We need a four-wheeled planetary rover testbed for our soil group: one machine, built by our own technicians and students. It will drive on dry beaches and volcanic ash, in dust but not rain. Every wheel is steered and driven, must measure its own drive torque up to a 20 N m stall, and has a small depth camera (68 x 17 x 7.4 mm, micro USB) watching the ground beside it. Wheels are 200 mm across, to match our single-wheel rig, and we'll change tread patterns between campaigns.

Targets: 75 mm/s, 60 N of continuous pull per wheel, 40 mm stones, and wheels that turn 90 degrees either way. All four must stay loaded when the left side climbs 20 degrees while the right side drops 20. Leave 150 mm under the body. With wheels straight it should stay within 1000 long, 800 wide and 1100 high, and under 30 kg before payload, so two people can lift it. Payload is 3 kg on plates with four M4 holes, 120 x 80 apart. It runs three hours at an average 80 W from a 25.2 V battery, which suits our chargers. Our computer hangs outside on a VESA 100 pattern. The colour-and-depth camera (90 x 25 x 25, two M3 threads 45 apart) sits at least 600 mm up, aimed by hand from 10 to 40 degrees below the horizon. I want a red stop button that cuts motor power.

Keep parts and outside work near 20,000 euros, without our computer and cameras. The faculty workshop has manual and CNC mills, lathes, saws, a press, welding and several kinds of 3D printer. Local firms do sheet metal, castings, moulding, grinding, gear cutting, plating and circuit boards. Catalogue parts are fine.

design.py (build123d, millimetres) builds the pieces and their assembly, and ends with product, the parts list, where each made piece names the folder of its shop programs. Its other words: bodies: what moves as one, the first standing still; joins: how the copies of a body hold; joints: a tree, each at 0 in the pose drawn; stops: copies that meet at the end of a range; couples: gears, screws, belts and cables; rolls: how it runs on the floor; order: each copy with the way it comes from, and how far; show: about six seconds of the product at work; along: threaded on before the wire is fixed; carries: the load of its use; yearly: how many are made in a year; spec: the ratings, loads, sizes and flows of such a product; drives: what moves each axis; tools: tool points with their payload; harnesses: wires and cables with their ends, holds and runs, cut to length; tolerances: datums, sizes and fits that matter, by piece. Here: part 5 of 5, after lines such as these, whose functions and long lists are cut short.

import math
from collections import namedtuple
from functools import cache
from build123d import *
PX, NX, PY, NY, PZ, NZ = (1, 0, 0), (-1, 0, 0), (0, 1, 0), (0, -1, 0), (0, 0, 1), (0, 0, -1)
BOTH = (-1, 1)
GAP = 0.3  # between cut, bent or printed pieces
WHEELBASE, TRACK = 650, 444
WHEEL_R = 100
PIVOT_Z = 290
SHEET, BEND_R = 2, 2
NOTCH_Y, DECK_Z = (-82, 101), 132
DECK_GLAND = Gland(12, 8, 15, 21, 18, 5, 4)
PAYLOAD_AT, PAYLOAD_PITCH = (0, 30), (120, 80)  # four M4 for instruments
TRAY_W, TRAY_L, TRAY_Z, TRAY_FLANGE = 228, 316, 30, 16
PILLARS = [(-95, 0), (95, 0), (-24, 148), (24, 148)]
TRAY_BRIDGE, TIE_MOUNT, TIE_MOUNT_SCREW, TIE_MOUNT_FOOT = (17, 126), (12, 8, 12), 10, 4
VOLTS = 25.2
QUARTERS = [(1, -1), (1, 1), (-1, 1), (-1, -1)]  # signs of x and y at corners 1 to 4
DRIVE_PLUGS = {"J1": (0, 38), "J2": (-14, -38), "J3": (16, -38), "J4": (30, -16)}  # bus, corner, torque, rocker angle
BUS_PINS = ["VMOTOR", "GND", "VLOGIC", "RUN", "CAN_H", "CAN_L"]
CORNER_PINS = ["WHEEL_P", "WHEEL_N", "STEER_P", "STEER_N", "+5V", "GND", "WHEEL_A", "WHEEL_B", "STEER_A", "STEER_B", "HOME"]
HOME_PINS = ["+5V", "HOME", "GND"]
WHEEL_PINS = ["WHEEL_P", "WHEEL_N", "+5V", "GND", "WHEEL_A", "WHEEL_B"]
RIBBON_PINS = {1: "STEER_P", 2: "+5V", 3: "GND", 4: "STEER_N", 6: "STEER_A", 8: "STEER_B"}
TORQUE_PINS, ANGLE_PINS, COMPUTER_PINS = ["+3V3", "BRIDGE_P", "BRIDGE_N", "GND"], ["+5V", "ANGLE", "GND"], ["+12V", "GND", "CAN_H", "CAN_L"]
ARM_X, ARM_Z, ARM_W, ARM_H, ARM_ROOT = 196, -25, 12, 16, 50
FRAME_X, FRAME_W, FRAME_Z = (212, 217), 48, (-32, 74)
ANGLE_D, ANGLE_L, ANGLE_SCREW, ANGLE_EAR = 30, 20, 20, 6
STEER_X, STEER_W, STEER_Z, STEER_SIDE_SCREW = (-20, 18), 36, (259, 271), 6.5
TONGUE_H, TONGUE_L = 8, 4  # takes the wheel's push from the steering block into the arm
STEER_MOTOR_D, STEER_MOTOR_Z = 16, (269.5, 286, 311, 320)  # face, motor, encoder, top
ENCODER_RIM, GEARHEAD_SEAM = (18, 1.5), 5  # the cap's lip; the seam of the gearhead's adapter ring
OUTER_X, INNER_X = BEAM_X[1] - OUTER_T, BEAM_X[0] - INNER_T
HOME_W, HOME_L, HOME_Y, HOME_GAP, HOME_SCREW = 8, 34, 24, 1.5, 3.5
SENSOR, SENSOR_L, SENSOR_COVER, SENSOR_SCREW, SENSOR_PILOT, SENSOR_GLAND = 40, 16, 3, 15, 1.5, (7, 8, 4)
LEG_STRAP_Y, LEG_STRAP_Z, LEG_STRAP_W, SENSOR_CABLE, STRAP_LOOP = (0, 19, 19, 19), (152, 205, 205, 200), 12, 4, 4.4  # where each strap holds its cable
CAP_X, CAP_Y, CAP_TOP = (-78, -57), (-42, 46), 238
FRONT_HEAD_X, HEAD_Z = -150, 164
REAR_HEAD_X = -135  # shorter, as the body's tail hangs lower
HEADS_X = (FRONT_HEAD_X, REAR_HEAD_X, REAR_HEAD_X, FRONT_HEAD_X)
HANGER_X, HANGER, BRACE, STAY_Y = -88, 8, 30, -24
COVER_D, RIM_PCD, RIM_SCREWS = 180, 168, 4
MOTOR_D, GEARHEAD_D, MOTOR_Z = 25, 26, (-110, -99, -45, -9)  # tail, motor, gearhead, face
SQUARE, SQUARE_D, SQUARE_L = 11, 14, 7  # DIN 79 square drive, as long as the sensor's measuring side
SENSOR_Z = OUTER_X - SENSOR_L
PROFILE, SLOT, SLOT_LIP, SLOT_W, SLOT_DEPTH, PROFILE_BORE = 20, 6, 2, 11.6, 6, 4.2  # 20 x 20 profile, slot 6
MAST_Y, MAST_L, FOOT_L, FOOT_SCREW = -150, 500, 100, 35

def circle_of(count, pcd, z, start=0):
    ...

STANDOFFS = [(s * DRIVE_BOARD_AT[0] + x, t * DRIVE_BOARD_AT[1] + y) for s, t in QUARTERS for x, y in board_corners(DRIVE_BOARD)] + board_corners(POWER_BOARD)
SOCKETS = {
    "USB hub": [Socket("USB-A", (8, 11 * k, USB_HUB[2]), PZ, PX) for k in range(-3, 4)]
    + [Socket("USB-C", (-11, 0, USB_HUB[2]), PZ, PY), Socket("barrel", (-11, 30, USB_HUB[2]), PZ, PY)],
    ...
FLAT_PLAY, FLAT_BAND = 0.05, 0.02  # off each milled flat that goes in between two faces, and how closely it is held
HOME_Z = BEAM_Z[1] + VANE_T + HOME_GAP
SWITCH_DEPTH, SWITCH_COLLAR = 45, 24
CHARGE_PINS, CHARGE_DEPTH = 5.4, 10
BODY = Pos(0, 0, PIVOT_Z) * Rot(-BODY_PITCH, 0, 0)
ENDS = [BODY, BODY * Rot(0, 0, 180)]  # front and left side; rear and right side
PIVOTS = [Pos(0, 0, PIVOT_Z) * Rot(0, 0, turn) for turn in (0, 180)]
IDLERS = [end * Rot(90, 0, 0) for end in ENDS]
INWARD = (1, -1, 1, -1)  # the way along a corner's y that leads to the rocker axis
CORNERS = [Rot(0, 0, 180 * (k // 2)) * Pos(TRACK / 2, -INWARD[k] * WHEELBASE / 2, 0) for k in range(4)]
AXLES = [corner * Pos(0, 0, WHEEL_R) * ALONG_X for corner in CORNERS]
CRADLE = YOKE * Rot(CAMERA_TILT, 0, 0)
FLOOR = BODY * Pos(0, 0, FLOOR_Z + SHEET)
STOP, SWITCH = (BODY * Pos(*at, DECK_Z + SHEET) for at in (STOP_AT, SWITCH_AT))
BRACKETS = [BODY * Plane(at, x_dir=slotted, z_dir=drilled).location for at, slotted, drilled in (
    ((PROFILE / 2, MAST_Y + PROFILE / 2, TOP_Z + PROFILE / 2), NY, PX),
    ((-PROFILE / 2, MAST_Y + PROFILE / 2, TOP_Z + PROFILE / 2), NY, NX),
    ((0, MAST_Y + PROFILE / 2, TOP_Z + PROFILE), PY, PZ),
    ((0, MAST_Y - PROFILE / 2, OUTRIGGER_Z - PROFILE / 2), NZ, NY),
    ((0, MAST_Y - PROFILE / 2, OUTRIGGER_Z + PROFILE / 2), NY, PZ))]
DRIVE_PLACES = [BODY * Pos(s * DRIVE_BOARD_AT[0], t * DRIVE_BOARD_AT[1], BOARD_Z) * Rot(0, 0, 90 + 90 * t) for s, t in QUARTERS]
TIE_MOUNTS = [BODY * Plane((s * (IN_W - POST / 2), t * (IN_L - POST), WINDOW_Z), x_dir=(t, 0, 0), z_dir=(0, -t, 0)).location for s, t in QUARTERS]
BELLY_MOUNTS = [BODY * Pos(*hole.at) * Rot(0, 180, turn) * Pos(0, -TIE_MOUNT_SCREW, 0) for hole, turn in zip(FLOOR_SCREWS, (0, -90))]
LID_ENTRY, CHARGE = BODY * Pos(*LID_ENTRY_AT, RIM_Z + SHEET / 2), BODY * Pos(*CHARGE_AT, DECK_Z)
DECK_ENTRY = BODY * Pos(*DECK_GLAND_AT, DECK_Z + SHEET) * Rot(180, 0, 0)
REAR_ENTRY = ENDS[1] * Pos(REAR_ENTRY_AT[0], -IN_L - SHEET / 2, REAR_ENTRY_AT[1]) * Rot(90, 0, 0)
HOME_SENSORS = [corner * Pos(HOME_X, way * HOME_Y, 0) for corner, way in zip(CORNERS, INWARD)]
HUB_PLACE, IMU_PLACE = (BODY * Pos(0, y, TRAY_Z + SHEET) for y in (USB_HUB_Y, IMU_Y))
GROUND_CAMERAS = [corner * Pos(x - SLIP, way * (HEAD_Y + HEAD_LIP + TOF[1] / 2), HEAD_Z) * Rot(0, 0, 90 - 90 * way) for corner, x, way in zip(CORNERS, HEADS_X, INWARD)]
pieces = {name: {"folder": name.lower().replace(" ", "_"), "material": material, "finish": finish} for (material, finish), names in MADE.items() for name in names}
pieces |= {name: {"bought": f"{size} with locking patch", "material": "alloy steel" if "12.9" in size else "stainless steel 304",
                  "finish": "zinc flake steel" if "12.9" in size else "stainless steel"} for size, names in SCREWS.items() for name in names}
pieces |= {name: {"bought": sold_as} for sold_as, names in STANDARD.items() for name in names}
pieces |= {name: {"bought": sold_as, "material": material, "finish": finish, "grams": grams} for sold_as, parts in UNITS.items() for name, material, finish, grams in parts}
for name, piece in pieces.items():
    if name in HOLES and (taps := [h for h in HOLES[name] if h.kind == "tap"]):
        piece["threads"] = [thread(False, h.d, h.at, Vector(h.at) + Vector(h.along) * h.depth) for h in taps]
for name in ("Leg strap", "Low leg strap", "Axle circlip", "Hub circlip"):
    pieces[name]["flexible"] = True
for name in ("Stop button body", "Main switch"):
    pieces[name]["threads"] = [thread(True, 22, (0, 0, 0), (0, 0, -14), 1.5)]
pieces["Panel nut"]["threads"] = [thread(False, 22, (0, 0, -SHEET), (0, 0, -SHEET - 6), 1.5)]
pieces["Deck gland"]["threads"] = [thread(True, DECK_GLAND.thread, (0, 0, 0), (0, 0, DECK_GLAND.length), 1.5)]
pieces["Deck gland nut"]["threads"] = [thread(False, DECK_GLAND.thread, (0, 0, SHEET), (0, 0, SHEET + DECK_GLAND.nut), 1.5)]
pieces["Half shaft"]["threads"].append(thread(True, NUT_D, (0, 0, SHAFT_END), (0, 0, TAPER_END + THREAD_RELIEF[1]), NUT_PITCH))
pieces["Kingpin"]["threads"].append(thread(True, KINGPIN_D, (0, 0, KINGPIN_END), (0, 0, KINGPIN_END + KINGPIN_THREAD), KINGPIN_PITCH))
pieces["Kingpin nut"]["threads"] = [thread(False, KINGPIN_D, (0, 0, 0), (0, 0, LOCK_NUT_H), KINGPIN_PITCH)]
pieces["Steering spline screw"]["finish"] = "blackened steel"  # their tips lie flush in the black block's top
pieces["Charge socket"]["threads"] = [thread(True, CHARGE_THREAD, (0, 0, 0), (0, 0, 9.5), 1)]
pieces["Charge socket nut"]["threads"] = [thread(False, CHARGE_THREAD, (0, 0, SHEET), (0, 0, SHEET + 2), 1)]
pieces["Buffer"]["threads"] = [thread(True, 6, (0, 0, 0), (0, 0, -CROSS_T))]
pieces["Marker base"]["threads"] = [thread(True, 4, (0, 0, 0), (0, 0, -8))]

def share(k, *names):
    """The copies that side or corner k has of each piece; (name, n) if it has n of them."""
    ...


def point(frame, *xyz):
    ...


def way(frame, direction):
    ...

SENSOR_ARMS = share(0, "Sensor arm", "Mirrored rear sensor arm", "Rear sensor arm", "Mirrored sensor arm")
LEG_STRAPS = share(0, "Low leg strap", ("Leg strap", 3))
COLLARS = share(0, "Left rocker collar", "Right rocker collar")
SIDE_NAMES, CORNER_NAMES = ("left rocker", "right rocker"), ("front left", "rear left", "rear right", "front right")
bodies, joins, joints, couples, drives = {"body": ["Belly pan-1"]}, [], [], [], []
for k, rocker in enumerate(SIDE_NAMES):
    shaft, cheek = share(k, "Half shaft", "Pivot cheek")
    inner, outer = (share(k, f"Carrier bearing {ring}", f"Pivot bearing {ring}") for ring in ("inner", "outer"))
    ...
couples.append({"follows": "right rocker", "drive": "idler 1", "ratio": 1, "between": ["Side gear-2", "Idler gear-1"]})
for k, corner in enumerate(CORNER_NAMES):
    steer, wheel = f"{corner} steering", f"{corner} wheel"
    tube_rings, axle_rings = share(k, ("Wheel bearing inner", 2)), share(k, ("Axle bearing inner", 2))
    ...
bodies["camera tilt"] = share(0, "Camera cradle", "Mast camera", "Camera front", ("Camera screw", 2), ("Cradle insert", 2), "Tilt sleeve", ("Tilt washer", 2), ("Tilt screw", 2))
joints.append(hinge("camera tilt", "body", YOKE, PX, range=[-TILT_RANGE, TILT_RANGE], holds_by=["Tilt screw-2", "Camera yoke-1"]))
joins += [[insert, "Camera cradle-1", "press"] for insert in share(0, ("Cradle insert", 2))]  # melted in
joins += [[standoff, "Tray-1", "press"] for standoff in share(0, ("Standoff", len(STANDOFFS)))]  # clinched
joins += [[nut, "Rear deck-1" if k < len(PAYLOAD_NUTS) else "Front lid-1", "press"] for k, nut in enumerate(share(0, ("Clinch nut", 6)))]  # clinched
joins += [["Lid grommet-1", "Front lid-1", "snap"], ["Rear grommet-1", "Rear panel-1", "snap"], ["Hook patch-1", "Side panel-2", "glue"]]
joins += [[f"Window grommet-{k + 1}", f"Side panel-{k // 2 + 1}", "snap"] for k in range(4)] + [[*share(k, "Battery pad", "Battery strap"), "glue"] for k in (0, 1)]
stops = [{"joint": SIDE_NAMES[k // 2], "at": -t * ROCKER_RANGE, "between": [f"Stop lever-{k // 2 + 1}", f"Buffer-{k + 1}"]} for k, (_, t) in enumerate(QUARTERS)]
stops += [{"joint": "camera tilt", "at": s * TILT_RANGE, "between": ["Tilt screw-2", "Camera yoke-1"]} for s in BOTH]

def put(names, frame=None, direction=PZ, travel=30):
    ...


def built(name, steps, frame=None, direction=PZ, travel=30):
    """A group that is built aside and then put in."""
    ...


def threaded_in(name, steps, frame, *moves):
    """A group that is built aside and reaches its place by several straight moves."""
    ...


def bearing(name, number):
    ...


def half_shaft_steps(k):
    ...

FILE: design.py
def differential_steps():
    idlers = [put(["Idler pin-1"])]
    for k in (0, 1):
        idlers += [*built(f"idler {k + 1}", [put(share(k, "Idler gear")), put(share(k, "Idler bush"), IDLERS[k])], IDLERS[k], PZ, 45), put(share(k, "Carrier side"), IDLERS[k])]
    return [put(["Cross beam-1"]), put(share(0, ("Buffer", 4)), BODY), *half_shaft_steps(0), *threaded_in("idlers", idlers, BODY, (-16, 0, 0), (0, 0, 110)),
            *half_shaft_steps(1), *[put(share(k, fixing), ENDS[k], NY) for fixing in (("Carrier dowel", 2), ("Carrier screw", 4)) for k in (0, 1)]]


def wheel_steps(k):
    at, (inner_ring, outer_ring) = AXLES[k], share(k, ("Tread ring", 2))
    motor = [put(share(k, "Motor tube")), put(bearing("Wheel bearing", 2 * k + 1), at, NZ), put(bearing("Wheel bearing", 2 * k + 2), at),
             put(share(k, "Wheel gearhead", "Wheel motor", "Wheel encoder", "Wheel motor shaft"), at, NZ, 80), put(share(k, ("Wheel motor screw", 3)), at),
             *[put(share(k, name), at) for name in ("Generator spacer", "Wheel wave generator", "Generator washer", "Generator screw")],
             put(share(2 * k, "Wheel set screw"), at, PX), put(share(2 * k + 1, "Wheel set screw"), at, PY),
             put(share(k, "Hub sleeve"), at, PZ, 70)]
    disc = [put(share(k, "Inner disc")), put(share(k, "Disc hatch"), at, NZ), put(share(k, ("Hatch screw", 2)), at, NZ)]
    drum = [put(share(k, "Drum")), put([inner_ring], at, NZ, 60), put([outer_ring], at, PZ, 60)]
    hub = [put(share(k, "Hub")), put(bearing("Axle bearing", 2 * k + 1), at, NZ, 50), put(share(k, "Hub circlip"), at, NZ, 45)]
    cone = [put(share(k, "Cone")), put(bearing("Axle bearing", 2 * k + 2), at, NZ, 45), put(share(k, "Nose seal"), at)]  # it slides off whole when the treads are changed
    leg = [put(share(k, "Outer leg")), put(share(2 * k, "Leg dowel"), CORNERS[k]), put(bearing("Leg bearing", k + 1), at, NZ),
           put(share(k, "Torque sensor"), at, NZ), put(share(k, ("Torque sensor screw", 4)), at)]
    return [put(share(k, "Axle")), put(share(k, "Flexspline"), at, NZ), put(share(k, "Clamp ring"), at, NZ), put(share(k, ("Cup screw", 6)), at, NZ, 40),
            *built(f"hub {k + 1}", hub, at, PZ, 125), put(share(k, "Axle circlip"), at, PZ, 85), put(share(k, "Circular spline"), at, NZ), put(share(k, ("Spline screw", 6)), at, NZ),
            *built(f"wheel motor {k + 1}", motor, at, NZ), put(share(k, ("Hub screw", 4)), at, PZ, 55),
            *built(f"disc {k + 1}", disc, at, NZ, 70), put(share(k, ("Disc screw", 4)), at, NZ),
            *built(f"drum {k + 1}", drum, at, PZ, 170), put(share(k, ("Rim screw", RIM_SCREWS)), at, NZ),
            *built(f"cone {k + 1}", cone, at, PZ, 80), put(share(k, ("Cone screw", RIM_SCREWS)), at), *built(f"outer leg {k + 1}", leg, at),
            put(share(k, "V ring"), at, NZ, 65), put(share(k, "Inner leg"), at, NZ, 60), put(share(k, ("Tube screw", 4)), at, NZ, 65)]


def steering_steps(k):
    at = CORNERS[k]
    rings = ("shaft washer", "cage", "housing washer")
    upper, lower = ([put(share(n, f"Thrust bearing {ring}"), at, NZ) for ring in stack] for n, stack in ((2 * k + 1, rings), (2 * k, rings[::-1])))
    housing = [put(share(k, "Steering housing")), put(share(k, "Kingpin bush"), at, NZ)]
    beam = [put(share(k, "Fork beam")), put(share(k, "Home vane"), at), put(share(k, ("Vane screw", 2)), at)]
    # The set screws are started in the hub, and tightened one after the other through the block's access hole.
    generator = [put(share(k, "Steering wave generator")), put(share(2 * k, "Steering set screw"), at, NX), put(share(2 * k + 1, "Steering set screw"), at, NY)]
    drive = [put(share(k, "Steering block")), put(share(k, "Steering gearhead", "Steering motor", "Steering encoder", "Steering motor shaft"), at),
             put(share(k, ("Steering motor screw", 2)), at, NZ), *built(f"steering generator {k + 1}", generator, at, NZ),
             put(share(k, "Steering circular spline"), at, NZ), put(share(k, ("Steering spline screw", 6)), at, NZ)]
    # The kingpin's nut is tightened to 4 N m, with threadlocker.
    return [put(share(k, "Kingpin")), put(share(k, "Steering flexspline"), at), put(share(k, "Steering clamp ring"), at), put(share(k, ("Steering cup screw", 6)), at),
            *upper, *built(f"steering housing {k + 1}", housing, at, NZ, 45), *lower, put(share(k, "Kingpin felt"), at, NZ), put(share(k, "Kingpin key"), at, NX),
            *built(f"beam {k + 1}", beam, at, NZ), put(share(k, "Kingpin nut"), at, NZ),
            *built(f"steering drive {k + 1}", drive, at), put(share(k, ("Housing screw", 4)), at)]


def corner_steps(k):
    at = CORNERS[k]
    camera = [put([SENSOR_ARMS[k]]), put(share(k, ("Sleeve insert", 2)), at, NX), put(share(k, "Ground camera"), at, (0, INWARD[k], 0), 90),
              put(share(k, ("Sleeve set screw", 2)), at, NX)]
    return [*wheel_steps(k), *built(f"steering {k + 1}", steering_steps(k), at), put(share(2 * k + 1, "Leg dowel"), at, NX),
            put(share(k, ("Outer leg screw", 2)), at), put(share(k, ("Inner leg screw", 2)), at, NX),
            *built(f"ground camera {k + 1}", camera, at), put(share(k, ("Saddle screw", 2)), at, PZ, 40)]


def rocker_steps(k):
    at = PIVOTS[k]
    collar = [put([COLLARS[k]]), put(share(k, ("Collar dowel", 2)), at, NX)]
    rocker = [put(share(k, "Rocker centre")), *built(f"collar {k + 1}", collar, at, PX), put(share(k, ("Collar screw", 6)), at, PX),
              put(share(k, ("Rocker arm", 2)), at, PX), put(share(k, ("Arm screw", 4)), at, PX), put(share(k, "Carrying handle"), at, PX), put(share(k, ("Handle screw", 2)), at, PX, 40), put(share(k, ("Home sensor", 2)), at, PX), put(share(k, ("Home sensor screw", 4)), at, PX),
              put(share(k, ("Junction spacer", 4)), at), put(share(k, ("Junction board", 2)), at), put(share(k, ("Junction screw", 4)), at)]
    frame = [put(share(k, "Pivot frame")), put(share(k, ("Frame insert", 2)), at, PX)]
    return [put(share(k, "Collar key"), BODY), *built(SIDE_NAMES[k], rocker, at, PX, 60),
            put(share(k, "Collar nut"), at, PX), put(share(k, "Angle sensor rotor"), at, PX), put(share(k, "Rotor set screw"), BODY),
            *threaded_in(f"pivot frame {k + 1}", frame, ENDS[k], (18, 0, 0), (0, 0, 120)), put(share(k, ("Frame screw", 4)), at, PX),
            put(share(k, "Angle sensor"), at, PX), put(share(k, ("Angle sensor screw", 2)), at, PX)]


def post_steps(k):
    return [put(share(k, "Corner post")), put(share(k, "Tie mount"), TIE_MOUNTS[k]), put(share(k, "Tie mount screw"), TIE_MOUNTS[k])]


def mast_steps():
    def nuts(*numbers):
        return [f"Slot nut-{n}" for n in numbers]

    def bracket(k, name):
        return [put([name], BRACKETS[k], (0.707, 0, 0.707)), put([f"Slot screw-{2 * k + 1}"], BRACKETS[k]), put([f"Slot screw-{2 * k + 2}"], BRACKETS[k], PX)]

    cradle = [put(["Camera cradle-1"]), put(share(0, ("Cradle insert", 2)), CRADLE, NX), put(["Mast camera-1", "Camera front-1"], CRADLE, NY), put(share(0, ("Camera screw", 2)), CRADLE, PY)]
    return [put(["Mast-1"]), put(nuts(1, 3, 6, 7), BODY, NZ, 140), put(nuts(10), BODY, PZ, 350),
            *built("foot", [put(["Mast foot-1"]), put(nuts(2, 5, 14), BODY, PX, 65), put(nuts(4, 13), BODY, NX, 40)], BODY, PY),
            *[step for k in range(3) for step in bracket(k, f"Corner bracket-{k + 1}")],
            *built("outrigger", [put(["Outrigger-1"]), put(nuts(8, 9), BODY, PY, 35), put(nuts(12), BODY, NY, 45), put(nuts(11), BODY, NY)], BODY, NY),
            *bracket(3, "Corner bracket-4"), *bracket(4, "Small corner bracket-1"), put(["Camera yoke-1"], BODY), put(["Slot screw-11", "Slot screw-12"], BODY),
            *built("camera", cradle, BODY, PZ, 70), put(["Tilt sleeve-1"], BODY, NX), put(share(0, ("Tilt washer", 2)), BODY, NX), put(share(0, ("Tilt screw", 2)), BODY, NX)]


tray = [put(["Tray-1"]), put(share(0, ("Standoff", len(STANDOFFS))), BODY, NZ), put(share(0, ("Deck pillar", 4)), BODY), put(share(0, ("Pillar screw", 4)), BODY, NZ),
        put(["USB hub-1", "Inertial unit-1"], BODY), put(share(0, ("Module screw", 4)), BODY, NZ)]
rear = [put(["Rear panel-1"]), put(["Computer-1"], BODY, PY), put(share(0, ("Computer screw", 4)), BODY, NY)]
sides = [[put(share(k, "Side panel")), put(share(k, ("Window grommet", 2)), ENDS[k], PX)] for k in (0, 1)]
straps = [step for k in (0, 1) for step in built(f"strap {k + 1}", [put(share(k, "Battery strap")), put(share(k, "Battery pad"), BODY, NZ, 70)], BODY, PZ, 90)]
pan = [put(["Belly pan-1"]), put(share(0, ("Floor rail", 4)), BODY, PZ, 100), put(share(0, ("Floor screw", 6)), BODY, NZ),
       put(share(2, ("Tie mount", 2)), BODY, NZ), put(share(0, ("Belly mount screw", 2)), BODY, NZ),
       put(["Battery-1"], BODY, PZ, 100), *straps, put(share(0, ("Strap screw", 4)), BODY, PZ, 90)]
deck = [put(["Rear deck-1"]), put(share(0, ("Clinch nut", 4), "Charge socket"), BODY, NZ), put(["Deck gland-1", "Charge socket nut-1"], BODY), put(["Deck gland nut-1"], BODY, NZ),
        put(["Stop button body-1", "Stop button head-1"], BODY, PZ, 55), put(["Main switch-1"], BODY, PZ, 55), put(share(0, ("Panel nut", 2)), BODY, NZ, 55)]
lid = [put(["Front lid-1"]), put(share(2, ("Clinch nut", 2)), BODY, NZ), put(["Mast bridge-1"], BODY, NZ), put(share(0, ("Lid screw", 2)), BODY),
       *built("mast", mast_steps(), BODY), put(share(0, ("Foot screw", 2), "Mast screw"), BODY, NZ)]
order = [
    *built("left side", sides[0]), put(share(0, ("Sill", 2)), BODY, NX), put(share(0, ("Sill screw", 2)), BODY, PX),
    *built("differential", differential_steps(), BODY, NX, 380), put(share(0, ("Cheek screw", 2)), BODY, PX),
    *built("right side", sides[1], BODY, NX, 110), put(share(1, ("Sill screw", 2), ("Cheek screw", 2)), BODY, NX),
    *built("tray", tray, BODY, PZ, 130), put(share(0, ("Tray screw", 4)), BODY, PZ, 130),
    put(share(0, ("Drive board", 4), "Power board"), BODY, PZ, 120), put(share(0, ("Board screw", len(STANDOFFS))), BODY, PZ, 120),
    *built("battery pan", pan, BODY, NZ, 110), *[put(share(k, ("Finger screw", 4)), ENDS[k], NY) for k in (0, 1)],  # it drops out this way to change the pack
    *[step for k in range(4) for step in built(f"post {k + 1}", post_steps(k), BODY, PZ, 175)], *[put(share(2 * k, ("Post screw", 2)), ENDS[k], PX) for k in (0, 1)],
    put(share(0, ("Corner block", 2)), BODY), put(["Top screw-2"], BODY, PX), put(["Top screw-5"], BODY, NX),
    put(["Front panel-1"], BODY, NY), *built("rear panel", rear, BODY, PY), put(["Rear grommet-1"], BODY, PY, 60), put(share(3, ("Top screw", 2)), BODY, PY),
    *[put(share(k, ("End panel screw", 3)) + share(2 * k + 1, ("Post screw", 2)), ENDS[k], NY) for k in (0, 1)],
    *rocker_steps(0), *rocker_steps(1),
    *[step for k, corner in enumerate(CORNER_NAMES) for step in (*built(corner, corner_steps(k), CORNERS[k], PX, 200), put(share(k, ("Block screw", 2)), CORNERS[k], NX))],
    {"put": LEG_STRAPS, "in_place": "wound"},
    *threaded_in("deck", deck, BODY, (0, -3, 0), (0, 0, 70)), put(share(0, ("Deck screw", 4)), BODY),
    *built("lid", lid, BODY, PZ, 45), put(["Top screw-1"], BODY, PX), put(["Top screw-6"], BODY, NX), put(share(1, ("Top screw", 2)), BODY, NY),
    put(["Lid grommet-1"], BODY), put(["Slot cover-1"], BODY, PX, 50), put(share(0, ("Slot cover screw", 2)), BODY), put(["Hook patch-1"], BODY, NX),
    *[put(share(k, "Marker base", "Marker ball"), BODY) for k in range(4)],
]


# ---------------------------------------------------------------- wiring
# Rails: battery 25.2 V -> 10 A fuse -> main switch. From there
#   VMOTOR 25.2 V, through a relay and a soft-start MOSFET in series, both of which the stop button opens, and a 2 A fuse for each corner, to the drive boards' bridges;
#   VLOGIC 25.2 V, 1 A, to the relay's coil and the drive boards, which make 5 V 0.5 A (encoders) and 3.3 V (controller, torque bridge);
#   12 V 3 A from the power board to the computer and the hub, which gives the five cameras their 5 V.
# A 29.4 V 2 A charger feeds the pack from the deck's socket through a diode and a 3 A fuse, so the socket's pins are never live.
# The drive boards read the stop button on RUN and measure VMOTOR: after a stop they brake their bridges and wait for a new command.
# They also stop a wheel whose steering lags its command by 5 degrees.
# Each corner: wheel motor on bridge U2 (1.7 A at most) and steering motor on U3 (0.32 A), their encoders on the controller's timers, all through
#   the corner's bundle, the junction board, and the wheel's wires or the steering ribbon; torque sensor on amplifier U5 by a screened cable.
# Each home sensor reaches its controller on HOME: it tells to which side the wheel points, and at power-up the fork turns until it switches, at straight ahead.
# The rocker angle sensors go to the front left and rear right drive boards, the inertial unit to the computer. There is no brake and no fan.
USB_CABLE, CORNER_BUNDLE = 3.6, 8.6
CORNER_COLOURS = dict(zip(CORNER_PINS, ("red", "blue", "orange", "violet", "brown", "black", "white", "grey", "yellow", "green", "pink")))
AMPS = {"WHEEL_P": 1.2, "WHEEL_N": 1.2, "STEER_P": 0.3, "STEER_N": 0.3}


def at_corner(k, x, y, z):
    """A point of corner k: x outboard, y toward the rocker axis."""
    return point(CORNERS[k], x, INWARD[k] * y, z)


def corner_way(k, x, y, z):
    return way(CORNERS[k], (x, INWARD[k] * y, z))


def in_body(*points, k=1):
    """Points of the body, given for the rear left and mirrored to corner k."""
    return [point(BODY, QUARTERS[k][0] * x, QUARTERS[k][1] * y, z) for x, y, z in points]


def header(board, number, ref, **more):
    return {"board": f"{board} board-{number}", "ref": ref, **more}


def plug(name, frame, index=0, copy=1):
    socket = SOCKETS[name][index]
    return {"on": f"{name}-{copy}", "by": socket.by, "at": point(frame, *socket.at), "out": way(frame, socket.out), "row": way(frame, socket.row)}


def hub_port(index):
    return plug("USB hub", HUB_PLACE, index) | {"keyed": "any port serves"}


def terminals(copy, frame):
    return {"on": copy, "by": "ferrule", "at": point(frame, 0, 0, -SWITCH_DEPTH), "out": way(frame, NZ), "row": way(frame, PX), "pitch": 8}


def corner_tie(k, copy, at, along):
    return {"tie": copy, "at": at_corner(k, *at), "along": corner_way(k, *along)}


def hanger_tie(k):
    return corner_tie(k, SENSOR_ARMS[k], (HANGER_X, CAP_Y[1] + 2.5, 215), PZ)


def camera_lead(k):
    """From the rocker arm, in a loop for the steering, to the ground camera."""
    return 265, at_corner(k, -60, 50, 290), "hanger", 145, at_corner(k, -98, 75, HEAD_Z), at_corner(k, HEADS_X[k] + 15, 88, HEAD_Z - 3)


def rear_camera_lead(k):
    """Its loop comes down on the stay, which the steering does not carry past the rocker arm."""
    return (290, at_corner(k, -60, 40, 325), at_corner(k, -75, -20, 290), "stay", 92, at_corner(k, -112, -5, 168), "foot",
            105, at_corner(k, -98, 75, HEAD_Z - 6), at_corner(k, REAR_HEAD_X + 15, 88, HEAD_Z - 3))


def body_tie(copy, at, along):
    return {"tie": copy, "at": point(BODY, *at), "along": way(BODY, along)}


def gland(copy, frame, size, after):
    return {"by": copy, "at": point(frame, 0, 0, (size.length - size.height) / 2), "along": way(frame, PZ), "after": after}


def grommet(copy, frame):
    return {"by": copy, "at": point(frame, 0, 0, 0), "along": way(frame, PZ), "after": copy}


def mount_tie(number, frame, bundle):
    return {"tie": f"Tie mount-{number}", "at": point(frame, 0, 0, TIE_MOUNT[2] + bundle / 2), "along": way(frame, PX)}


def usb(start, end, amps):
    return {"kind": "black USB flex cable", "colour": "black", "d": USB_CABLE, "from": start, "to": end, "amps": amps}


def sensor_cable(start, end, nets):
    cores = [[net, str(n), str(n), colour, 0.02] for n, (net, colour) in enumerate(zip(nets, ("red", "green", "white")[:len(nets) - 1] + ("black",)), 1)]
    return {"kind": f"{len(nets)}x0.14 screened robot cable", "d": SENSOR_CABLE, "from": start, "to": end, "cores": cores}


def angle_lead(k):
    return {"on": f"Angle sensor-{k + 1}", "by": "lead", "at": point(ENDS[k], FRAME_X[1] + 13, 5, ANGLE_D / 2 + 4), "out": way(BODY, PZ)}


def add_torque_sensor(harness, k):
    """From the rocker arm round the steering unit and down the outer leg."""
    n, loop = k + 1, (OUTER_X - STRAP_LOOP / 2, LEG_STRAP_Y[k])
    harness["ends"] |= {"amplifier": header("Drive", n, "J3"),
                        "torque": {"on": f"Torque sensor-{n}", "by": "lead", "at": at_corner(k, OUTER_X - SENSOR_GLAND[2], 0, WHEEL_R + SENSOR / 2 + SENSOR_GLAND[1]), "out": list(PZ)}}
    harness["holds"] |= {"tip": corner_tie(k, f"Rocker arm-{n}", (-17, 57, 268), PY), "strap": {"by": LEG_STRAPS[k], "at": at_corner(k, *loop, LEG_STRAP_Z[k]), "along": list(PZ)}}
    slack = [(12, 30, 255), (55, 40, 228), (98, 30, 232)] if k else [(20, 16, 290), (70, 20, 285), (108, 19, 240)]
    harness["runs"] += [["arm", (51, 72, 51, 51)[k], "tip", (285, 228, 228, 233)[k], *[at_corner(k, *p) for p in slack], "strap", (24.2, 81, 81, 76)[k], "torque"]]
    cable = sensor_cable("amplifier", "torque", TORQUE_PINS)
    cable["cores"].append(["GND", "5", "5", "screen", 0])
    harness["cables"].append(cable)


def corner_harness(k):
    """From the drive board through the side window and along the rocker."""
    n, (s, t) = k + 1, QUARTERS[k]
    harness = {
        "name": f"{CORNER_NAMES[k]} bundle", "after": "Leg strap-1",
        "ends": {"drive": header("Drive", n, "J2"), "junction": header("Junction", n, "J1")},
        "holds": {"window": mount_tie(n, TIE_MOUNTS[k], CORNER_BUNDLE), "arm": corner_tie(k, f"Rocker arm-{n}", (-28, 104, 278), (-0.3, 1, 0.1))},
        "runs": [{"via": ["drive", 135, point(DRIVE_PLACES[k], DRIVE_PLUGS["J2"][0], -46, 30), *in_body((78, 174, 35), k=k), "window",
                          (200, 160, 175, 200)[k], *in_body((155, 172, 8), (178, 160, 18), (186, 185, 6), k=k), "arm", 80, at_corner(k, -26, 67, 304), "junction"], "cover": "braid"}],
        "wires": [[net, f"drive.{pin}", f"junction.{pin}", f"AWG26 silicone {CORNER_COLOURS[net]}", AMPS.get(net, 0.05)] for pin, net in enumerate(CORNER_PINS, 1)],
        "cables": []}
    if CORNER_NAMES[k] != "rear left":
        add_torque_sensor(harness, k)
        harness["runs"].append(["amplifier", 195, *in_body((68, 168, 88), (72, 192, 55), (90, 184, 8), k=k), "window"])
    if t > 0:  # the rear ground cameras' leads
        harness["ends"] |= {"hub": hub_port(4 + k), "camera": plug("Ground camera", GROUND_CAMERAS[k], copy=n)}
        harness["holds"] |= {"pillar": body_tie(f"Deck pillar-{5 - k}", (s * (PILLARS[3][0] + 6), PILLARS[3][1], 84), PZ),
                             "stay": corner_tie(k, SENSOR_ARMS[k], (-102, STAY_Y, 197), (0.64, 0, 0.77)),
                             "foot": {"by": "tape", "on": SENSOR_ARMS[k], "at": at_corner(k, -100, CAP_Y[1] - HANGER / 2, HEAD_Z - (HANGER + USB_CABLE) / 2 - GAP), "along": corner_way(k, 0.3, 1, 0)}}
        harness["runs"] += [["hub", 285, *in_body((20, -50, 115), (30, 122, 116), k=k), "pillar", 150, *in_body((50, 172, 35), k=k), "window"],
                            ["arm", *rear_camera_lead(k), "camera"]]
        harness["cables"].append(usb("hub", "camera", 0.1))
    return harness


def steering_ribbon(k):
    n = k + 1
    return {"name": f"{CORNER_NAMES[k]} ribbon", "after": "Leg strap-1",
            "ends": {"junction": header("Junction", n, "J2", exit=corner_way(k, *NX)),
                     "motor": {"on": f"Steering encoder-{n}", "by": "lead", "at": at_corner(k, -ENCODER_RIM[0] / 2, 0, STEER_MOTOR_Z[3] - 2), "out": list(NZ), "row": list(PY)}},
            "runs": [["junction", 114, at_corner(k, -44, 0, 282), at_corner(k, -53, 0, 293), at_corner(k, -40, 0, 304), at_corner(k, -17, 0, 300), "motor"]],
            "cables": [{"kind": "ribbon 10-way", "from": "junction", "to": "motor", "cores": [[net, str(pin), str(pin), "grey", AMPS.get(net, 0.02)] for pin, net in RIBBON_PINS.items()]}]}


def wheel_wires(k):
    n = k + 1
    return {"name": f"{CORNER_NAMES[k]} wheel wires", "after": "Leg strap-1",
            "ends": {"junction": header("Junction", n, "J3"),
                     "motor": {"on": f"Wheel encoder-{n}", "by": "lead", "at": at_corner(k, MOTOR_Z[0] + 6, 0, WHEEL_R + MOTOR_D / 2), "out": list(PZ), "row": list(PY), "pitch": 1.4}},
            "holds": {"leg": corner_tie(k, f"Inner leg-{n}", (INNER_X - 2, 0, 190), PZ) | {"row": list(PY)},
                      "tail": corner_tie(k, f"Wheel motor-{n}", (INNER_X - 12, 0, WHEEL_R + MOTOR_D / 2 + 1), NX) | {"row": list(PY)}},
            "runs": [["junction", 205, at_corner(k, -45, 30, 308), at_corner(k, -92, 15, 275), at_corner(k, -86, 0, 220), "leg"],
                     {"via": ["leg", 82, at_corner(k, -70, 0, 125), "tail", 38, at_corner(k, -98, 0, 124), "motor"], "cover": "bonded"}],
            "wires": [[net, f"junction.{pin}", f"motor.{pin}", f"AWG24 silicone {colour}", AMPS.get(net, 0.02)]
                      for pin, (net, colour) in enumerate(zip(WHEEL_PINS, ("red", "blue", "red", "grey", "white", "white")), 1)]}


def home_lead(k):
    return {"name": f"{CORNER_NAMES[k]} home lead", "after": "Leg strap-1",
            "ends": {"junction": header("Junction", k + 1, "J4"),
                     "sensor": {"on": f"Home sensor-{k + 1}", "by": "lead", "at": point(HOME_SENSORS[k], 0, 0, HOME_Z + HOME_L), "out": list(PZ), "row": list(PX), "pitch": 1.2}},
            "runs": [["junction", 55, at_corner(k, -19, 34, 299), "sensor"]],
            "wires": [[net, f"junction.{pin}", f"sensor.{pin}", f"AWG28 {colour}", 0.02] for pin, (net, colour) in enumerate(zip(HOME_PINS, ("brown", "black", "blue")), 1)]}


def bus_lead(k):
    nets = [f"VMOTOR{k + 1}>VMOTOR", *BUS_PINS[1:]]
    wires = zip(nets, ("red", "black", "orange", "white", "yellow", "green"), (1.5, 1.6, 0.1, 0.01, 0.05, 0.05))
    return {"name": f"{CORNER_NAMES[k]} bus", "after": "Board screw-1",
            "ends": {"power": header("Power", 1, f"J{4 + k}", keyed="all four carry the same bus"), "drive": header("Drive", k + 1, "J1")},
            "runs": [{"via": ["power", 70, *in_body((58, 55, 76), k=k), "drive"], "cover": "twisted"}],
            "wires": [[net, f"power.{pin}", f"drive.{pin}", f"AWG22 {colour}", amps] for pin, (net, colour, amps) in enumerate(wires, 1)]}


ARCH = (150, -66, 186)
lid_harness = {
    "name": "lid bundle", "after": "Leg strap-1",
    "ends": {"hub 1": hub_port(0), "hub 2": hub_port(1), "hub 3": hub_port(2), "mast": plug("Mast camera", CRADLE), "input": header("Drive", 1, "J4"), "angle": angle_lead(0),
             "left": plug("Ground camera", GROUND_CAMERAS[0]), "right": plug("Ground camera", GROUND_CAMERAS[3], copy=4)},
    "holds": {"lid": grommet("Lid grommet-1", LID_ENTRY), "arch": {"at": point(BODY, *ARCH), "along": way(BODY, (1, 0.5, -0.6))},
              "arm": corner_tie(1, "Rocker arm-2", (-17.5, 128, 270), PY), "front arm": corner_tie(0, "Rocker arm-1", (-34.5, 118, 266), (0, -1, 0.6)), "hanger": hanger_tie(0),
              "post": {"by": "tape", "on": "Mast-1", "at": point(BODY, PROFILE / 3, MAST_Y + (PROFILE + USB_CABLE) / 2 + GAP, 261), "along": list(PX)},
              "frame": body_tie("Pivot frame-1", (158, 49.5, 26), PZ),
              "front tie": mount_tie(5, BELLY_MOUNTS[0], SENSOR_CABLE), "side tie": mount_tie(6, BELLY_MOUNTS[1], SENSOR_CABLE)},
    "runs": [*[[f"hub {n}", 165, *in_body((28, -149 + 11 * n, 118), (50, -114, 106), (70, -104, 100)), "lid"] for n in (1, 2, 3)],
             ["input", 120, "lid"], ["amplifier", 325, *in_body((60, 110, 90), (75, 0, 95), (86, -70, 104)), "lid"],
             ["lid", 230, *in_body((98, -96, 230), (80, -110, 267)), "post", 305, *in_body((-115, -145, 264), (-116, -255, 313)), "mast"],
             ["lid", 105, "arch", 220, *in_body((215, -20, 110)), "angle"],
             ["lid", 460, *in_body((125, -72, 180), (205, 20, 130), (215, 125, 70), (208, 140, 10)), "arm"],
             ["arch", 410, *in_body((170, -80, 120), (150, -103, -22), (135, -118, -120)), "front tie", 465, *in_body((-70, -110, -125), (-120, -160, -132), (-75, -205, -135)), "right"],
             ["arch", 225, *in_body((175, 0, 150), (163, 55, 85)), "frame", 228, *in_body((150, 52, -55), (125, 20, -120)), "side tie",
              290, *in_body((120, -115, -120), (170, -140, -55)), "front arm", *camera_lead(0), "left"]],
    "cables": [usb("hub 1", "mast", 0.7), usb("hub 2", "left", 0.1), usb("hub 3", "right", 0.1), sensor_cable("input", "angle", ANGLE_PINS)]}
add_torque_sensor(lid_harness, 1)

computer_harness = {  # the leads pass the rear panel's hole before its grommet goes in; outside, each lead hangs in a drip loop
    "name": "computer leads", "after": "@rear panel",
    "ends": {"power": header("Power", 1, "J8"), "hub": plug("USB hub", HUB_PLACE, 7), "unit": plug("Inertial unit", IMU_PLACE),
             "port 1": plug("Computer", ENDS[1]) | {"fitted_in_place": True},  # a plug with screw terminals
             **{f"port {n + 1}": plug("Computer", ENDS[1], n) | {"keyed": "either USB port serves"} for n in (1, 2)}},
    "holds": {"wall": grommet("Rear grommet-1", REAR_ENTRY),
              **{name: body_tie("Tray-1", (s * TRAY_BRIDGE[0], TRAY_BRIDGE[1], TRAY_Z + 4.2), PY) for name, s in (("left", 1), ("right", -1))}},
    "runs": [{"via": ["power", 115, *in_body((18, 62, 72)), "left", 125, *in_body((8, 165, 36), (-22, 192, 4)), "wall", 145, *in_body((-15, 250, -25), (25, 245, -40)), "port 1"], "cover": "twisted"},
             ["hub", 285, *in_body((-20, -75, 112), (-24, 40, 90)), "right", 112, *in_body((-16, 160, 36), (-30, 192, 4)), "wall", 150, *in_body((-40, 252, -35), (-18, 245, -62)), "port 3"],
             ["unit", 125, *in_body((-4, 158, 40), (-26, 192, 6)), "wall", 170, *in_body((-28, 258, -38), (2, 250, -68)), "port 2"]],
    "wires": [[net, f"power.{pin}", f"port 1.{pin}", f"AWG22 {colour}", amps]
              for pin, (net, colour, amps) in enumerate(zip(COMPUTER_PINS, ("red", "black", "yellow", "green"), (1.7, 1.7, 0.05, 0.05)), 1)],
    "cables": [usb("hub", "port 3", 0.1), usb("unit", "port 2", 0.1)]}

harnesses = [
    {"name": "battery lead", "after": "@battery pan", "ends": {"pack": plug("Battery", FLOOR), "power": header("Power", 1, "J1")},
     "runs": [["pack", 380, *in_body((-120, -120, -75), (-120, -160, -45), (-122, -105, -10), (-123, -84, 45), (-90, -50, 85)), "power"]],  # long enough to lower the pan
     "wires": [["GND", "pack.1", "power.1", "AWG16 silicone black", 7], ["BATTERY", "pack.2", "power.2", "AWG16 silicone red", 7]]},
    *map(bus_lead, range(4)),
    {"name": "hub supply", "after": "Board screw-1", "ends": {"power": header("Power", 1, "J9"), "hub": plug("USB hub", HUB_PLACE, 8)},
     "runs": [["power", 85, *in_body((-5, -56, 98)), "hub"]], "wires": [["+12V", "power.1", "hub.1", "AWG22 red", 0.5], ["GND", "power.2", "hub.2", "AWG22 black", 0.5]]},
    computer_harness,
    *[make(k) for k in range(4) for make in (corner_harness, steering_ribbon, wheel_wires, home_lead)],
    lid_harness,
    {"name": "right angle sensor lead", "after": "Leg strap-1", "ends": {"input": header("Drive", 3, "J4", fitted_in_place=True), "angle": angle_lead(1)},
     "holds": {"deck": gland("Deck gland-1", DECK_ENTRY, DECK_GLAND, "@deck")},
     "runs": [["input", 113, "deck", 275, *in_body((-140, 55, 180), (-215, 10, 110)), "angle"]], "cables": [sensor_cable("input", "angle", ANGLE_PINS)]},
    {"name": "main switch lead", "after": "Leg strap-1", "ends": {"power": header("Power", 1, "J2"), "switch": terminals("Main switch-1", SWITCH)},
     "runs": [["power", 195, *in_body((-45, 50, 85), (-4, 150, 68)), "switch"]],
     "wires": [["FUSED", "power.1", "switch.1", "AWG16 silicone red", 7], ["VMAIN", "power.2", "switch.2", "AWG16 silicone red", 7]]},
    {"name": "charge lead", "after": "Leg strap-1",
     "ends": {"power": header("Power", 1, "J10"),
              "socket": {"on": "Charge socket-1", "by": "solder", "at": point(CHARGE, 0, 0, -CHARGE_DEPTH), "out": way(CHARGE, NZ), "row": list(PX), "pitch": CHARGE_PINS}},
     "runs": [["power", 235, *in_body((32, -35, 80), (60, 20, 75), (88, 62, 85)), "socket"]],
     "wires": [["CHARGER", "power.1", "socket.1", "AWG22 red", 2], ["GND", "power.3", "socket.2", "AWG22 black", 2]]},
    {"name": "stop button lead", "after": "Leg strap-1", "ends": {"power": header("Power", 1, "J3"), "button": terminals("Stop button body-1", STOP)},
     "runs": [["power", 110, *in_body((-10, 58, 78), (0, 95, 62)), "button"]],
     "wires": [["VLOGIC", "power.1", "button.1", "AWG22 yellow", 0.05], ["COIL", "power.2", "button.2", "AWG22 yellow", 0.05]]},
]

# ---------------------------------------------------------------- the product
SPOT_TURN = round(math.degrees(math.atan(WHEELBASE / TRACK)))  # every wheel then rolls round the rover's middle
PAYLOAD_KG = 3  # instruments on the rear deck
FLATS = {"Axle": circle_of(4, SQUARE - 2 * FLAT_PLAY, SENSOR_Z + SQUARE_L / 2),
         "Steering block": [(STEER_X[0] - TONGUE_L / 2, STEER_SIDE_SCREW, PIVOT_Z + ARM_Z + s * (TONGUE_H / 2 - FLAT_PLAY)) for s in BOTH]}


def steered(*angles):
    return {f"{corner} steering": angle for corner, angle in zip(CORNER_NAMES, angles)}


product = {
    "name": "Four-wheeled planetary rover testbed with sensing wheels",
    "yearly": 1,
    "pieces": pieces, "bodies": bodies, "joins": joins, "joints": joints, "stops": stops, "couples": couples, "drives": drives,
    "rolls": {"along": list(NY), "wheels": [[f"{corner} wheel", *share(k, ("Tread ring", 2))] for k, corner in enumerate(CORNER_NAMES)]},
    "tools": [{"on": "Rear deck-1", "at": point(BODY, *PAYLOAD_AT, DECK_Z + SHEET), "payload_kg": PAYLOAD_KG}],
    "carries": [{"on": ["Rear deck-1"], "newtons": 10 * PAYLOAD_KG}],
    "tolerances": {name: {"features": [{"at": list(at), "place": FLAT_BAND} for at in flats]} for name, flats in FLATS.items()},
    "harnesses": harnesses,
    "order": order,
    "show": [
        {"move": {"roll": 200}, "seconds": 2.5, "steady": True},
        {"move": steered(-SPOT_TURN, SPOT_TURN, -SPOT_TURN, SPOT_TURN), "seconds": 2},
        {"move": steered(0, 0, 0, 0), "seconds": 2},
        {"move": steered(36, -36, -20, 20), "seconds": 1.2},
    ],
    "spec": {"grams": 25300, "volts": VOLTS, "watts": 80, "run_hours": 3, "mates": [["Rear panel-1", "VESA 100"]]},
}
